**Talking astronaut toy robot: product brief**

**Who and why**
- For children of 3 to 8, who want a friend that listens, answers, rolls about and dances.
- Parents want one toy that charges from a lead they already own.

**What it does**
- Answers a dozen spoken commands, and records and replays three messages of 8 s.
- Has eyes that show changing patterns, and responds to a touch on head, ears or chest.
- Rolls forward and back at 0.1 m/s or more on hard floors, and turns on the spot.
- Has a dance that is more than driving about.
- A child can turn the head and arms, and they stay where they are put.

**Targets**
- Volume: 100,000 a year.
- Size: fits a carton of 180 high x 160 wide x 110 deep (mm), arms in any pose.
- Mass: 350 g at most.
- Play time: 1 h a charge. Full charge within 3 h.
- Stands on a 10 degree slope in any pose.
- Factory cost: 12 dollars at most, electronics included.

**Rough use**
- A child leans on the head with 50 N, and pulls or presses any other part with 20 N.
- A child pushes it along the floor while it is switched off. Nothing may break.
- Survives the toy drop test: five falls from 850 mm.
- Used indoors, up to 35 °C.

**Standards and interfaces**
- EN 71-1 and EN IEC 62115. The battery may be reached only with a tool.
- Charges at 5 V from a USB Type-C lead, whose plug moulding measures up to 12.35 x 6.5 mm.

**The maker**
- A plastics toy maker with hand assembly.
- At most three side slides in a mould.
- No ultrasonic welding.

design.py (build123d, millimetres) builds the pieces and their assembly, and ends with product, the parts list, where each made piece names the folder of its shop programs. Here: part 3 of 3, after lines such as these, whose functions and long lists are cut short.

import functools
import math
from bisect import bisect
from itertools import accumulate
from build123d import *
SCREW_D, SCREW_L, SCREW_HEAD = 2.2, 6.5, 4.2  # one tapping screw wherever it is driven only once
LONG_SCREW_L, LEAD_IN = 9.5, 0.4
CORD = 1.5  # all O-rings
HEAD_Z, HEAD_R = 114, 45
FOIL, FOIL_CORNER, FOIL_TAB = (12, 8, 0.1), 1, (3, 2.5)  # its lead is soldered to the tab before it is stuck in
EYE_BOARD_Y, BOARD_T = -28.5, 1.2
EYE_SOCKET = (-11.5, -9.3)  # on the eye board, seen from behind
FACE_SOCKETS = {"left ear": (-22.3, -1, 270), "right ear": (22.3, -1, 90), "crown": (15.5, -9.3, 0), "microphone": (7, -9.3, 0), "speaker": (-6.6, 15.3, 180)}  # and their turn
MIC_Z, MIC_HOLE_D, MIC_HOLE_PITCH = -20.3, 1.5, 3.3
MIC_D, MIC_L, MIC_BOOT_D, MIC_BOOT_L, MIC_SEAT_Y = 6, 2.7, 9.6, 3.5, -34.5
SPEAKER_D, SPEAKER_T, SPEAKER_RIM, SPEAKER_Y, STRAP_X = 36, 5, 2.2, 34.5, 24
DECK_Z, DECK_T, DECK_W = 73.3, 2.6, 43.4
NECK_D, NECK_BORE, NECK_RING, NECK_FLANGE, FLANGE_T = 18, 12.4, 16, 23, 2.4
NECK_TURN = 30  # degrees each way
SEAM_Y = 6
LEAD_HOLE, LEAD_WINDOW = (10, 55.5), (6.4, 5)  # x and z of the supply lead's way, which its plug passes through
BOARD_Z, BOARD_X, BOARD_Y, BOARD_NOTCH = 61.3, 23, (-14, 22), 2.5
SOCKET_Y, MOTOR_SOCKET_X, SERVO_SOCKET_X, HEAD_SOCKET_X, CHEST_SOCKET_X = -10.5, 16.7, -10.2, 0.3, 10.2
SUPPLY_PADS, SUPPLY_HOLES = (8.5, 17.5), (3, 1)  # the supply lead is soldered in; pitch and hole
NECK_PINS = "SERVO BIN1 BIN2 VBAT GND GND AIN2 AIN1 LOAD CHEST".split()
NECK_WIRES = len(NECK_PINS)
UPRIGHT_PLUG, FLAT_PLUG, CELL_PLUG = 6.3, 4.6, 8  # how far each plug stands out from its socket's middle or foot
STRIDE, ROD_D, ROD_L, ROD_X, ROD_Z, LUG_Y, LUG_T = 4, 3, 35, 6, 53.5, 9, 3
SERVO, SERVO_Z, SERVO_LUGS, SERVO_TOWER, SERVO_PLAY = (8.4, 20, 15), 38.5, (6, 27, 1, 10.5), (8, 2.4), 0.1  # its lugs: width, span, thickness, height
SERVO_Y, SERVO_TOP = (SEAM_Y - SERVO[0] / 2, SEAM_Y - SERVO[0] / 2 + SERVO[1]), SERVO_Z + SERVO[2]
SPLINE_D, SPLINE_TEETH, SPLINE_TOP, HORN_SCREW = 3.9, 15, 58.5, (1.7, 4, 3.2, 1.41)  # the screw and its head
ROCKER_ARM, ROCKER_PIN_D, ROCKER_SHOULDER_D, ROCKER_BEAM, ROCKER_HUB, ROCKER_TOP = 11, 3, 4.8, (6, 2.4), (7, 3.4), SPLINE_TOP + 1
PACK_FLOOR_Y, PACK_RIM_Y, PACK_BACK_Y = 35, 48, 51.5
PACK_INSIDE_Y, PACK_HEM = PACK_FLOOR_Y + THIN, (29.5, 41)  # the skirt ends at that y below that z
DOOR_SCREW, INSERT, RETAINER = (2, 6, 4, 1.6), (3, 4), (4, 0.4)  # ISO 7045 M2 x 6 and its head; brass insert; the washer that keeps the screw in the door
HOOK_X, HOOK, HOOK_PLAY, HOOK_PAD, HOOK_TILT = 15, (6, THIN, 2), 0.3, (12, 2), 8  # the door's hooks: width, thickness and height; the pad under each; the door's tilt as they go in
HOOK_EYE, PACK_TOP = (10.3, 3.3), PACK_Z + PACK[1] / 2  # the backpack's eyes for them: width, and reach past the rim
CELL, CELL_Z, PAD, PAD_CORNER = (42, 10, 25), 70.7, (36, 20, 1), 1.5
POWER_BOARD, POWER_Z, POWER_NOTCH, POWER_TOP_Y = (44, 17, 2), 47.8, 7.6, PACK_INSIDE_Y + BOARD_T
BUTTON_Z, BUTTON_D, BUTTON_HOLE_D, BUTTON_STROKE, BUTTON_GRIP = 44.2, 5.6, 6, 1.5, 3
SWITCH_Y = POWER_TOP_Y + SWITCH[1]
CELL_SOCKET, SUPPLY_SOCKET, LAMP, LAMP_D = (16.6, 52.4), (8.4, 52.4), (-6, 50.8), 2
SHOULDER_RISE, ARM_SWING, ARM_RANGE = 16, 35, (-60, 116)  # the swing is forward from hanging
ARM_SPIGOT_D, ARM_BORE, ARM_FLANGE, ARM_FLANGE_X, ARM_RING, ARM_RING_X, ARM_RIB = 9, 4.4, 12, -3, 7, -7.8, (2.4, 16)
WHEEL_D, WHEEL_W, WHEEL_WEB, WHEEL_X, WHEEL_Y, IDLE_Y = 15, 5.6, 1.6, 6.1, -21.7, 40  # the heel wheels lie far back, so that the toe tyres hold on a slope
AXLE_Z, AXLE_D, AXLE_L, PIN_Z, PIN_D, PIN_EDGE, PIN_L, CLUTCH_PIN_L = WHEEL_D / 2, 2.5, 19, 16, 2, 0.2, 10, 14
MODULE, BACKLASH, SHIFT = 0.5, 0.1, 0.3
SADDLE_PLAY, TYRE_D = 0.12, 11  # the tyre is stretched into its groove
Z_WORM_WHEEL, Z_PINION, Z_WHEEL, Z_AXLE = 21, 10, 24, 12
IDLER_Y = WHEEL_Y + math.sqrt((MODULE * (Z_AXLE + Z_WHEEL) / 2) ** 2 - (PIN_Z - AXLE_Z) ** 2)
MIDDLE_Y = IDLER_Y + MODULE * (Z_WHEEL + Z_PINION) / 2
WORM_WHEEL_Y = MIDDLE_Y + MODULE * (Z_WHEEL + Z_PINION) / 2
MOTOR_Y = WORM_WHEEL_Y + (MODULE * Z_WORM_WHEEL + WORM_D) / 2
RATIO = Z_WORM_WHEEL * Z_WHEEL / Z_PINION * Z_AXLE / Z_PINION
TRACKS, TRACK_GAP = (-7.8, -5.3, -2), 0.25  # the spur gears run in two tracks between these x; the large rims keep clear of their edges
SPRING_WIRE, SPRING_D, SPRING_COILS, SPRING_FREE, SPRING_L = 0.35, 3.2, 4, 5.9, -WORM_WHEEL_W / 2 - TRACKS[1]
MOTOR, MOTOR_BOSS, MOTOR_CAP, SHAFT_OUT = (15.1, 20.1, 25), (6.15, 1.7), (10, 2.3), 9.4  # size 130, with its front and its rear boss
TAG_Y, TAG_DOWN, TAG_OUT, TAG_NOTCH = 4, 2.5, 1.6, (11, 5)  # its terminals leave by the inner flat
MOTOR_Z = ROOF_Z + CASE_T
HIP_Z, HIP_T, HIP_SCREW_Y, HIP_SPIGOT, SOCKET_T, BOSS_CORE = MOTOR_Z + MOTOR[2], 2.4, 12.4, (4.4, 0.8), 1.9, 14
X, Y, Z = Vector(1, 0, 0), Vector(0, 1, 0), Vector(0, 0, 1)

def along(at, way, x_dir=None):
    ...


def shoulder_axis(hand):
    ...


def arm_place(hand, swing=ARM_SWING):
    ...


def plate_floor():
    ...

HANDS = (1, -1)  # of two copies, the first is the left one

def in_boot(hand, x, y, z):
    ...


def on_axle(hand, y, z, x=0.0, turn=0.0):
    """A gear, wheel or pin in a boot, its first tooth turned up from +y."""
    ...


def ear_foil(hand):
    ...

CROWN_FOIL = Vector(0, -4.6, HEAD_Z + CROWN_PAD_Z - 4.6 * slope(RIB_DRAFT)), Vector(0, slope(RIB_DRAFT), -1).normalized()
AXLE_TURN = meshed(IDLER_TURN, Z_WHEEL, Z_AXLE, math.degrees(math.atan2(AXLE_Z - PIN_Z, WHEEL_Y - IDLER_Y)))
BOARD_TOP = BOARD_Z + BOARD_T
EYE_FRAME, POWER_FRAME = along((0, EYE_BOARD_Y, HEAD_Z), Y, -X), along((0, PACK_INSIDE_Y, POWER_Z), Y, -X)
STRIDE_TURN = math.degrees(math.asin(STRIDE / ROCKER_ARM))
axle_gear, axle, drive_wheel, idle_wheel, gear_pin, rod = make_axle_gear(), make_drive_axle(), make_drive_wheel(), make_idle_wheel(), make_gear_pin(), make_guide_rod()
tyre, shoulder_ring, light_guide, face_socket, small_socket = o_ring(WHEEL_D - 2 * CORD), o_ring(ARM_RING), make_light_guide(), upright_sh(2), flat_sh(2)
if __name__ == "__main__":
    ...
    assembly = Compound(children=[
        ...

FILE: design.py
        *[on_axle(hand, WHEEL_Y, AXLE_Z, turn=AXLE_TURN) * axle_gear for hand in HANDS],  # Axle gear
        *[on_axle(hand, WHEEL_Y, AXLE_Z, WHEEL_X) * drive_wheel for hand in HANDS],  # Drive wheel
        *[on_axle(hand, WHEEL_Y, AXLE_Z, WHEEL_X) * tyre for hand in HANDS],  # Tyre
    ])

    # ============================================================ Product
    WHITE, GREEN, ORANGE, NATURAL = "#f4f4f4 plastic", "#72bf2c plastic", "#e87a1c plastic", "#ece8da plastic"
    LIMBS = [(1, "left", 1), (-1, "right", 2)]  # hand, its name, the number of its copies
    MOTOR_NAME = "brushed DC motor, size 130, 3 to 4.5 V, 9000 rpm, 0.9 A at stall, with knurled shaft and suppression capacitor"
    SERVO_NAME = "micro servo 20 x 8.4 x 15 with slip clutch and lead, 2.8 to 4.2 V, 0.05 N m and 0.35 A at stall on 3.7 V"
    SWITCH_NAME = "latching push switch 7 x 7, upright, 30 V 0.1 A"

    def made(name, material, finish):
        return {name: {"folder": name.lower().replace(" ", "_"), "material": material, "finish": finish}}

    def bought(name, what, material, finish, grams):
        return {name: {"bought": what, "material": material, "finish": finish, "grams": grams}}

    def copies(name, first, last=None):
        return [f"{name}-{k}" for k in (range(first, last + 1) if last else range(1, first + 1))]

    def own(name, each, n):
        """The copies that belong to limb n, where each limb has that many."""
        return copies(name, (n - 1) * each + 1, n * each)

    def put(names, way=None, travel=30):
        return {"put": [names] if isinstance(names, str) else names, **({"from": list(way), "travel": travel} if way else {})}

    def group(name, *steps):
        return {"group": name, "steps": list(steps)}

    def stretched_on(name):
        return {"put": [name], "in_place": "opened"}  # a closed O-ring, stretched over a rim into its groove

    def rolled_in(name, y, teeth):
        """A gear meets its mate's teeth, and rolls along them into its saddles."""
        r = MODULE * teeth / 2
        return {"put": [name], "turn": {"at": [0, y + r, PIN_Z], "axis": [1, 0, 0], "angle": math.degrees(1.15 / r)}, "path": [[0, -1.05, 0], [0, 0, -25]]}

    def trains(n):
        """The shafts of one boot: name, the copies that turn with it (the pin first), y, teeth."""
        return [("worm wheel", [f"{name}-{n}" for name in ("Clutch pin", "Clutch pinion", "Clutch spring", "Worm wheel", "Clutch dog")], WORM_WHEEL_Y, Z_WORM_WHEEL),
                ("middle gear", [f"Gear pin-{n}", f"Middle gear-{n}"], MIDDLE_Y, Z_WHEEL), ("idler", [f"Gear pin-{n + 2}", f"Idler gear-{n}"], IDLER_Y, Z_WHEEL)]

    pieces = {}
    for name in ("Helmet front", "Helmet rear", "Torso front", "Torso rear", "Chest plate", "Arm peg half", "Arm socket half", "Boot", "Power button"):
        pieces |= made(name, "ABS", WHITE)
    for name in ("Left sole", "Right sole", "Backpack", "Battery door"):
        pieces |= made(name, "ABS", GREEN)
    for name in ("Left inner leg", "Right inner leg", "Speaker strap"):
        pieces |= made(name, "ABS", "#d8d8d8 plastic")
    for name in ("Hip slider", "Worm", "Clutch dog", "Middle gear", "Axle gear", "Drive wheel", "Idle wheel"):
        pieces |= made(name, "acetal (POM)", NATURAL)
    for name in ("Worm wheel", "Clutch pinion", "Idler gear", "Stride rocker"):
        pieces |= made(name, "PA6", NATURAL)
    for name in ("Gear pin", "Clutch pin"):
        pieces |= made(name, "cold-heading steel C10C", "nickel")
    for name in ("Drive axle", "Guide rod"):
        pieces |= made(name, "bolt steel 23MnB4", "nickel")
    for name in ("Torso", "Backpack", "Helmet", "Mask", "Eye", "Speaker", "Gearcase", "Boot", "Hip"):
        pieces[f"{name} screw"] = {"bought": f"TAPPING {SCREW_D}x{SCREW_L}"}
    for name, inside in (("Neck ring", NECK_RING), ("Shoulder ring", ARM_RING)):
        pieces[name] = {"bought": f"ORING {inside}x{CORD}"}
    pieces |= {
        "Power board screw": {"bought": f"TAPPING {SCREW_D}x{LONG_SCREW_L}"}, "Horn screw": {"bought": f"TAPPING {HORN_SCREW[0]}x{HORN_SCREW[1]}"},
        "Door screw": {"bought": f"ISO7045 M{DOOR_SCREW[0]}x{DOOR_SCREW[1]}"}, "Door insert": {"bought": f"INSERT M{DOOR_SCREW[0]}x{INSERT[1]}"},
        **bought("Retaining washer", "nylon retaining washer for M2, 4 x 0.4", "PA6", "white plastic", 0.01),
        **bought("Tyre", f"NBR O-ring {TYRE_D} x {CORD}", "rubber", "#d9d9cf rubber", 0.08),
        **made("Visor", "PC", "#101010 clear"), **made("Eye mask", "ABS", "#0c0c0c plastic"), **made("Ear insert", "ABS", ORANGE), **made("Air hose", "TPU", ORANGE),
        **made("Toe panel", "ABS", "chrome"), **made("Touch foil", "copper", "copper"), **made("Battery pad", "foam", "black foam"),
        **made("Light guide", "PC", "#30ff30 plastic"), **made("Clutch spring", "spring steel", "steel"),
        **made("Main board", "FR4", "green plastic"), **made("Power board", "FR4", "green plastic"), **made("Eye board", "FR4", "black plastic"),
        **bought("Motor", MOTOR_NAME, "steel", "zinc steel", 17), **bought("Motor shaft", MOTOR_NAME, "steel", "steel", 0.9),
        **bought("Stride servo", SERVO_NAME, "ABS", "#2c4fb4 plastic", 3.5), **bought("Servo output", SERVO_NAME, "acetal (POM)", NATURAL, 0.2),
        **bought("Power switch", SWITCH_NAME, "PA6", "black plastic", 0.6), **bought("Switch plunger", SWITCH_NAME, "PA6", "white plastic", 0.1),
        **bought("Cell", "sleeved lithium polymer cell 102540, 3.7 V 1100 mAh 2 C, with protection board, thermistor and three-wire lead", "aluminium", "aluminium", 20),
        **bought("Charge socket", "USB Type-C receptacle, upright, 10 high, 5 V 3 A", "steel", "steel", 0.8),
        **bought("Battery socket", "JST PH 3-pin top-entry header with plug, 2 A", "PA6", "white plastic", 0.4),
        **bought("Supply socket", "JST PH 2-pin top-entry header with plug, 2 A", "PA6", "white plastic", 0.3),
        **bought("Small socket", "JST SH 2-pin side-entry header with plug, 1 A", "PA6", "white plastic", 0.1),
        **bought("Servo socket", "JST SH 3-pin side-entry header with plug, 1 A", "PA6", "white plastic", 0.1),
        **bought("Head socket", f"JST SH {NECK_WIRES}-pin side-entry header with plug, 1 A", "PA6", "white plastic", 0.3),
        **bought("Eye socket", f"JST SH {NECK_WIRES}-pin top-entry header with plug, 1 A", "PA6", "white plastic", 0.3),
        **bought("Face socket", "JST SH 2-pin top-entry header with plug, 1 A", "PA6", "white plastic", 0.1),
        **bought("Speaker", "film speaker 36 x 5, 8 ohm 1 W", "steel", "black plastic", 8),
        **bought("Microphone", "electret microphone 6 x 2.7, 1.5 to 10 V", "aluminium", "black felt", 0.2),
        **bought("Microphone boot", "rubber boot for a 6 mm microphone", "rubber", "black rubber", 0.3),
    }
    pieces["Speaker strap"]["flexible"] = True

    EYE_PARTS = ["Eye socket-1", *copies("Face socket", len(FACE_SOCKETS))]
    MAIN_PARTS = ["Head socket-1", "Servo socket-1", *copies("Small socket", 3)]
    POWER_PARTS = ["Charge socket-1", "Battery socket-1", "Supply socket-1"]

    bodies = {
        "torso": [],
        "head": ["Helmet front-1", "Helmet rear-1", "Visor-1", "Eye mask-1", "Eye board-1", "Eye socket-1", "Microphone-1", "Microphone boot-1", "Speaker-1", "Speaker strap-1",
                 "Neck ring-1", *copies("Helmet screw", 4), *copies("Mask screw", 4), *copies("Eye screw", 2), *copies("Speaker screw", 2), *copies("Light guide", 2),
                 *copies("Face socket", len(FACE_SOCKETS)), *copies("Ear insert", 2), *copies("Touch foil", 3)],
        "rocker": ["Stride rocker-1", "Servo output-1", "Horn screw-1"],
        "button": ["Power button-1", "Switch plunger-1"],
    }
    joints = [
        {"name": "neck", "type": "hinge", "on": "torso", "moves": "head", "at": [0, 0, DECK_Z], "axis": [0, 0, 1], "range": [-NECK_TURN, NECK_TURN], "holds_by": ["Neck ring-1", "Torso rear-1"]},
        {"name": "stride", "type": "hinge", "on": "torso", "moves": "rocker", "at": [0, SEAM_Y, SERVO_TOP], "axis": [0, 0, 1], "range": [-STRIDE_TURN, STRIDE_TURN]},
        {"name": "power", "type": "slide", "on": "torso", "moves": "button", "at": [0, SWITCH_Y, BUTTON_Z], "axis": [0, -1, 0], "range": [0, BUTTON_STROKE], "holds_by": ["Switch plunger-1", "Power switch-1"]},
    ]
    stops = [
        *({"joint": "neck", "at": way * NECK_TURN, "between": ["Helmet front-1", "Torso front-1"]} for way in (-1, 1)),
        *({"joint": "power", "at": at, "between": ["Switch plunger-1", "Power switch-1"]} for at in (0, BUTTON_STROKE)),
    ]
    joins = [
        ["Visor-1", "Eye mask-1", "glue"], ["Chest plate-1", "Torso front-1", "glue"], ["Touch foil-4", "Chest plate-1", "glue"],
        ["Battery pad-1", "Backpack-1", "glue"], ["Cell-1", "Battery pad-1", "glue"],  # the pad is an adhesive tape that the cell peels off
        ["Door insert-1", "Backpack-1", "press"],
        ["Power button-1", "Switch plunger-1", "press"], ["Microphone boot-1", "Eye mask-1", "press"], ["Microphone-1", "Microphone boot-1", "press"],
        *([name, "Helmet front-1", "glue"] for name in copies("Ear insert", 2) + copies("Touch foil", 3)),
        *([name, "Backpack-1", "snap"] for name in copies("Air hose", 2)),
        *([name, "Torso rear-1", "press"] for name in copies("Guide rod", 4)),
        *([name, "Eye board-1", "solder"] for name in EYE_PARTS), *([name, "Main board-1", "solder"] for name in MAIN_PARTS),
        *([name, "Power board-1", "solder"] for name in [*POWER_PARTS, "Power switch-1"]),
    ]
    # The servo slides the legs, which takes 0.005 N m while the wheels roll along, and 0.018 if they stand and skid
    drives = [{"joint": "stride", "by": ["Stride servo-1", "Servo output-1"], "rated": 0.017, "peak": 0.05, "speed": 400}]
    loops, couples, springs, limb_steps = [], [], [], []
    for hand, side, n in LIMBS:
        leg, arm, out, sole, inner_leg = f"{side} leg", f"{side} arm", X * hand, f"{side.title()} sole-1", f"{side.title()} inner leg-1"
        centre, shoulder = shoulder_axis(hand)
        spins = lambda name, y, z, axis=X: {"name": f"{side} {name}", "type": "hinge", "on": leg, "moves": f"{side} {name}", "at": list(in_boot(hand, 0, y, z)), "axis": list(axis)}
        bodies |= {
            arm: [f"Arm peg half-{n}", f"Arm socket half-{n}", f"Shoulder ring-{n}"],
            leg: [sole, inner_leg, f"Boot-{n}", f"Toe panel-{n}", f"Hip slider-{n}", f"Motor-{n}", *own("Gearcase screw", 2, n), *own("Boot screw", 4, n), *own("Hip screw", 2, n)],
            f"{side} wheel": [f"Drive wheel-{n}", f"Tyre-{n}", f"Drive axle-{n}", f"Axle gear-{n}"],
            f"{side} idle wheel": [f"Idle wheel-{n}", f"Gear pin-{n + 4}"],
            f"{side} rotor": [f"Motor shaft-{n}", f"Worm-{n}"],
            **{f"{side} {name}": parts for name, parts, _, _ in trains(n)},
        }
        joints += [
            {"name": f"{side} shoulder", "type": "hinge", "on": "torso", "moves": arm, "at": list(centre), "axis": list(shoulder * -hand), "range": [a - ARM_SWING for a in ARM_RANGE],
             "holds_by": [f"Shoulder ring-{n}", "Torso rear-1"]},
            {"name": leg, "type": "slide", "on": "torso", "moves": leg, "at": list(in_boot(hand, 0, SEAM_Y, ROD_Z)), "axis": [0, 1, 0], "range": [-STRIDE, STRIDE]},
            spins("wheel", WHEEL_Y, AXLE_Z), spins("idle wheel", IDLE_Y, AXLE_Z), spins("rotor", MOTOR_Y, MOTOR_Z, Z), *(spins(name, y, PIN_Z) for name, _, y, _ in trains(n)),
        ]
        rear_half, front_half = [f"Arm socket half-{n}", f"Arm peg half-{n}"][::hand]
        stops += [{"joint": f"{side} shoulder", "at": a - ARM_SWING, "between": pair} for a, pair in zip(ARM_RANGE, ([rear_half, "Torso rear-1"], [front_half, "Torso front-1"]))]
        stops += [{"joint": leg, "at": way * STRIDE, "between": [f"Hip slider-{n}", half]} for way, half in ((-1, "Torso front-1"), (1, "Torso rear-1"))]
        loops.append({"type": "slot", "between": [leg, "rocker"], "at": [hand * ROCKER_ARM, SEAM_Y, HIP_Z + HIP_T / 2], "axis": [0, 0, 1], "along": [1, 0, 0]})
        couples += [
            {"follows": f"{side} idler", "drive": f"{side} wheel", "ratio": -Z_AXLE / Z_WHEEL, "between": [f"Idler gear-{n}", f"Axle gear-{n}"]},
            {"follows": f"{side} middle gear", "drive": f"{side} idler", "ratio": -Z_WHEEL / Z_PINION, "between": [f"Middle gear-{n}", f"Idler gear-{n}"]},
            {"follows": f"{side} worm wheel", "drive": f"{side} middle gear", "ratio": -Z_WHEEL / Z_PINION, "between": [f"Clutch pinion-{n}", f"Middle gear-{n}"]},
            {"follows": f"{side} rotor", "drive": f"{side} worm wheel", "ratio": -Z_WORM_WHEEL, "between": [f"Worm-{n}", f"Worm wheel-{n}"]},
        ]
        # The motor gives 0.6 mN m at 0.3 A and 1.1 at its driver's limit of 0.5 A, through 60.5:1 at an efficiency of 0.33
        drives.append({"joint": f"{side} wheel", "by": [f"Motor-{n}", f"Motor shaft-{n}"], "rated": 0.012, "peak": 0.022, "speed": round(9000 * 6 / RATIO)})
        ends = [[f"{side} worm wheel", list(in_boot(hand, x, WORM_WHEEL_Y, PIN_Z))] for x in (TRACKS[1], TRACKS[1] + SPRING_L)]
        springs.append({"copy": f"Clutch spring-{n}", "from": ends[0], "to": ends[1]})
        joins += [
            [f"Arm peg half-{n}", f"Arm socket half-{n}", "glue"], [f"Toe panel-{n}", f"Boot-{n}", "glue"], [f"Worm-{n}", f"Motor shaft-{n}", "press"],
            [f"Axle gear-{n}", f"Drive axle-{n}", "press"], [f"Drive wheel-{n}", f"Drive axle-{n}", "press"], [f"Idle wheel-{n}", f"Gear pin-{n + 4}", "press"],
            *([parts[1], parts[0], "press"] for _, parts, _, _ in trains(n)), [f"Clutch dog-{n}", f"Clutch pin-{n}", "press"], [f"Motor-{n}", inner_leg, "press"],
        ]
        limb_steps += [
            group(f"{side} axle", put(f"Drive wheel-{n}"), stretched_on(f"Tyre-{n}"), put(f"Drive axle-{n}", -out), put(f"Axle gear-{n}", -out)),
            group(f"{side} idle wheel", put(f"Idle wheel-{n}"), put(f"Gear pin-{n + 4}", out)),
            *(group(f"{side} {name}", put(parts[0]), put(parts[1], -out), *(put(part, out) for part in parts[2:])) for name, parts, _, _ in trains(n)),
            group(f"{side} motor", put([f"Motor-{n}", f"Motor shaft-{n}"]), put(f"Worm-{n}", -Z)),
            group(f"{side} boot", put(f"Boot-{n}"), put(f"Toe panel-{n}", Y, 8) | {"path": [[0, 8, 0], [0, 0, -30]]}),
            group(leg, put(inner_leg), put(f"@{side} motor", Z, 45), *(rolled_in(f"@{side} {name}", y, teeth) for name, _, y, teeth in trains(n)),
                  put(f"@{side} axle", -Z), put(f"@{side} idle wheel", -Z), put(sole, -Z), put(own("Gearcase screw", 2, n), Z), put(f"@{side} boot", Z, 55), put(own("Boot screw", 4, n), -Z),
                  put(f"Hip slider-{n}", Z), put(own("Hip screw", 2, n), Z)),
            group(arm, put(f"Arm peg half-{n}"), put(f"Arm socket half-{n}", -Plane(arm_place(hand)).z_dir), stretched_on(f"Shoulder ring-{n}")),
        ]

    order = [
        *limb_steps,
        group("eye board", put("Eye board-1"), put(EYE_PARTS, Y)),
        group("face", put("Eye mask-1"), put(copies("Light guide", 2), Y), put("@eye board", Y), put(copies("Eye screw", 2), Y), put("Microphone boot-1", Y), put("Microphone-1", Y),
              put("Visor-1", -Y, 40)),
        group("helmet rear", put("Helmet rear-1"), put("Speaker-1", -Y, 45), put("Speaker strap-1", -Y, 45), put(copies("Speaker screw", 2), -Y, 45)),
        group("head", put("Helmet front-1"), put(copies("Touch foil", 3), Y), put(copies("Ear insert", 2), -Y), put("@face", -Y, 40),
              put(copies("Mask screw", 4), Y), put("@helmet rear", Y), put(copies("Helmet screw", 4), Y, 45), stretched_on("Neck ring-1")),
        group("main board", put("Main board-1"), put(MAIN_PARTS, Z)),
        group("power board", put("Power board-1"), put(POWER_PARTS, Y), put(["Power switch-1", "Switch plunger-1"], Y), put("Power button-1", Y)),
        group("chest", put("Torso front-1"), put("Chest plate-1", Y, 40), put("Touch foil-4", Y, 40)),
        group("backpack", put("Backpack-1"), put("Door insert-1", Y), put("Air hose-1", X), put("Air hose-2", -X)),
        group("door", put("Battery door-1"), put("Door screw-1", Y), put("Retaining washer-1", -Y)),
        put("Torso rear-1"), put(copies("Guide rod", 4), -Y, 45), put(["Stride servo-1", "Servo output-1"], -Y, 45), put("@left leg", -Y, 70), put("@right leg", -Y, 70),
        put("Stride rocker-1") | {"path": [[0, 0, 7], [0, -40, 0]]}, put("Horn screw-1", Z), put("@main board", -Y, 60), put("@left arm", -Y, 50), put("@right arm", -Y, 50),
        put("@head", -Y, 100), put("@chest", -Y, 60), put(copies("Torso screw", 4), Y, 50),
        put("@backpack", Y), put(copies("Backpack screw", 2), Y), put("@power board", Y), put(copies("Power board screw", 2), Y), put("Battery pad-1", Y), put("Cell-1", Y),
        put("@door") | {"turn": {"at": [0, PACK_RIM_Y, PACK_TOP], "axis": [1, 0, 0], "angle": HOOK_TILT}, "path": [list((-Z * HOOK[2]).rotate(Axis.X, HOOK_TILT)), [0, 30, 0]]},
    ]

    # Rails: VBAT, 3.7 V from the cell of 1100 mAh: 0.89 A in play, which lasts 1.05 h on 85 % of it, and 1.9 A (1.7 C) with every load at its peak.
    #   It passes a 2 A fuse and two MOSFETs side by side on the power board, and goes by two wires to the main board. The power button, which is the stop, works only their gates.
    #   VBUS, 5 V 0.5 A from the charge socket, to a TP4056 that watches the cell's thermistor. +3V0, from a regulator on the main board (2 mA) and one on the eye board (60 mA).
    # Motors: VBAT, 0.3 A running, from a DRV8847 that holds each to 0.5 A, by a red and a black wire to the outer sockets. The controller reads the shunts, and stops a stalled motor in 1 s.
    # Stride servo: VBAT through a 0.2 A resettable fuse, 0.1 A running and 0.35 A at stall, by three wires to its socket. Chest foil: by one wire to the main board's touch chip.
    # Neck: ten wires, of supply and logic only, from the main board to the eye board, which carries the controller and the LEDs.
    # Speaker (0.46 A at its peaks), microphone, crown and ear foils: each by a lead and plug of its own to the eye board.
    # Each soldered end has a dab of hot melt behind it
    def wire(colour, *through, d=0.8):
        return {"d": d, "finish": f"{colour} plastic", "through": [[body, list(at), list(way)] for body, at, way in through]}

    def bend(start, way, toward, radius, angle=180):
        """A lead's way round a bend in the torso."""
        turns = [math.radians(a) for a in range(0, angle + 1, 45)]
        return [("torso", Vector(start) + (way * math.sin(t) + toward * (1 - math.cos(t))) * radius, way * math.cos(t) + toward * math.sin(t)) for t in turns]

    def face_plug(name, pin_=0.0):
        u, v, turn = FACE_SOCKETS[name]
        return "head", (EYE_FRAME * Pos(u, v, BOARD_T + UPRIGHT_PLUG) * Rot(0, 0, turn) * Pos(pin_, 0, 0)).position, -Y

    def front_plug(x):
        return "torso", (x, SOCKET_Y - FLAT_PLUG, BOARD_TOP + 1.4), Y

    def foil_tab(body, place):
        return body, (place * Pos(FOIL[0] / 2, 0, FOIL[2])).position, Plane(place).z_dir

    loop_y, plug_y, cell_y, supply_bend = SOCKET_Y - FLAT_PLUG - 4.2, POWER_TOP_Y + CELL_PLUG, PACK_INSIDE_Y + PAD[2] + CELL[1], 3.5
    cables = [
        wire("yellow", foil_tab("head", along(*CROWN_FOIL, X)), ("head", (-8, -10, HEAD_Z + 2), -Z), face_plug("crown")),
        # The chest's lead is 80 long, so that it is plugged in before the front half closes; it then lies in a loop
        wire("yellow", foil_tab("torso", plate_floor().location), ("torso", (0, -5, 55), -X), ("torso", (-7, -12, 52), -Y), ("torso", (2, -19, 51), X),
             ("torso", (CHEST_SOCKET_X, loop_y, BOARD_Z - 1.5), Z), front_plug(CHEST_SOCKET_X)),
    ]
    for k, net in enumerate(NECK_PINS):
        x, colour = k - (NECK_WIRES - 1) / 2, {"VBAT": "red", "GND": "black"}.get(net, "grey")
        cables.append(wire(colour, ("head", (x - EYE_SOCKET[0], EYE_BOARD_Y + BOARD_T + UPRIGHT_PLUG, HEAD_Z + EYE_SOCKET[1]), Y), ("head", (x * 0.9, 0, DECK_Z + 7), -Z),
                           ("torso", (x * 0.9, 0, DECK_Z - DECK_T), -Z), ("torso", (x, -6, BOARD_TOP + 4.4), -Y), ("torso", (x, SOCKET_Y - 3.5, BOARD_TOP + 4.8), -Y),
                           *bend((x + HEAD_SOCKET_X, loop_y, BOARD_TOP + 5.7), -Y, -Z, 2.7), front_plug(x + HEAD_SOCKET_X)))
    for k, (cell_colour, servo_colour) in enumerate((("red", "brown"), ("black", "red"), ("white", "orange")), -1):
        cables += [
            wire(cell_colour, *bend((CELL_SOCKET[0] - 2 * k, plug_y, CELL_SOCKET[1]), Y, Z, supply_bend, 90), ("torso", (CELL[0] / 2 - 2.5 - 1.2 * k, cell_y, CELL_Z + 5), Z * 2 - Y), d=1.1),
            wire(servo_colour, ("torso", (-2.6, SERVO_Y[0], SERVO_Z + 3 + k), -Y), ("torso", (k - 3.6, -13, SERVO_Z + 9), Z - Y),
                 ("torso", (SERVO_SOCKET_X + k, loop_y, BOARD_Z - 1.5), Z), front_plug(SERVO_SOCKET_X + k)),
        ]
    for hand, side, n in LIMBS:
        colour, supply_x = "red" if hand > 0 else "black", SUPPLY_SOCKET[0] + hand
        cables += [
            wire(colour, ("head", (hand * 1.2, MIC_SEAT_Y + MIC_BOOT_L, HEAD_Z + MIC_Z), Y), ("head", (hand * 0.6 - 4, -15, HEAD_Z - 15), Z), face_plug("microphone", -hand / 2)),
            # The speaker's lead is 90 long, so that it is plugged in with the helmet's rear half lying beside
            wire(colour, ("head", (hand * 3, SPEAKER_Y - 2.6, HEAD_Z - 13), -Y), ("head", (27 + hand * 0.6, 8, HEAD_Z + 2), Z - Y), face_plug("speaker", hand / 2)),
            wire("yellow", foil_tab("head", along(*ear_foil(hand), Z)), face_plug(f"{side} ear")),
            wire(colour, *bend((supply_x, plug_y, SUPPLY_SOCKET[1]), Y, X.rotate(Axis.Y, -44), supply_bend),
                 ("torso", (LEAD_HOLE[0] + hand, PACK_INSIDE_Y, POWER_Z + 9.3), -Y), ("torso", (LEAD_HOLE[0] + hand, 30, LEAD_HOLE[1]), -Y),
                 ("torso", (SUPPLY_PADS[0], SUPPLY_PADS[1] + hand * SUPPLY_HOLES[0] / 2, BOARD_Z), Z), d=1.1),
        ]
        for way, colour in ((-1, "red"), (1, "black")):  # they pass under the slider's wing, with a bow that takes the stride
            tag = in_boot(hand, -MOTOR[0] / 2 - TAG_OUT, MOTOR_Y + way * TAG_Y, HIP_Z - TAG_DOWN)
            cables.append(wire(colour, (f"{side} leg", tag, -X * hand - Y), (f"{side} leg", tag + (-hand * (3 + way * 0.5), -4 - 4 * (way > 0), 1.3), -Y),
                               ("torso", (hand * (12.4 - way * 0.5), -14, ROD_Z - 1), Z - Y), ("torso", (hand * (MOTOR_SOCKET_X - 0.6 - way * 0.5), loop_y, BOARD_Z - 1), Z + X * hand * 0.3),
                               front_plug(hand * (MOTOR_SOCKET_X - way * 0.5))))

    product = {
        "name": "Astronaut toy robot",
        "yearly": 100000,
        "pieces": pieces,
        "bodies": bodies,
        "joins": joins,
        "joints": joints,
        "stops": stops,
        "loops": loops,
        "couples": couples,
        "drives": drives,
        "springs": springs,
        "rolls": {"along": [0, -1, 0], "wheels": [[f"{side} {name}", f"{copy}-{n}"] for _, side, n in LIMBS for name, copy in (("wheel", "Tyre"), ("idle wheel", "Idle wheel"))]},
        "cables": cables,
        "order": order,
        "show": [
            {"move": {"power": BUTTON_STROKE}, "seconds": 0.3},
            {"light": True, "move": {"power": BUTTON_STROKE - 0.5}, "seconds": 0.3},
            {"move": {"neck": 28, "left shoulder": 70, "right shoulder": -40, "stride": 20, "roll": 30}, "seconds": 1.2},
            {"move": {"neck": -28, "left shoulder": -40, "right shoulder": 70, "stride": -20, "roll": 70}, "seconds": 1.4},
            {"move": {"neck": 0, "left shoulder": 60, "right shoulder": 60, "stride": 20, "roll": 110}, "seconds": 1.2},
            {"move": {"left shoulder": 0, "right shoulder": 0, "stride": 0, "roll": 0}, "seconds": 1.6},
        ],
        "spec": {"grams": 290, "size": [134, None, 160], "volts": 3.7, "run_hours": 1},
    }
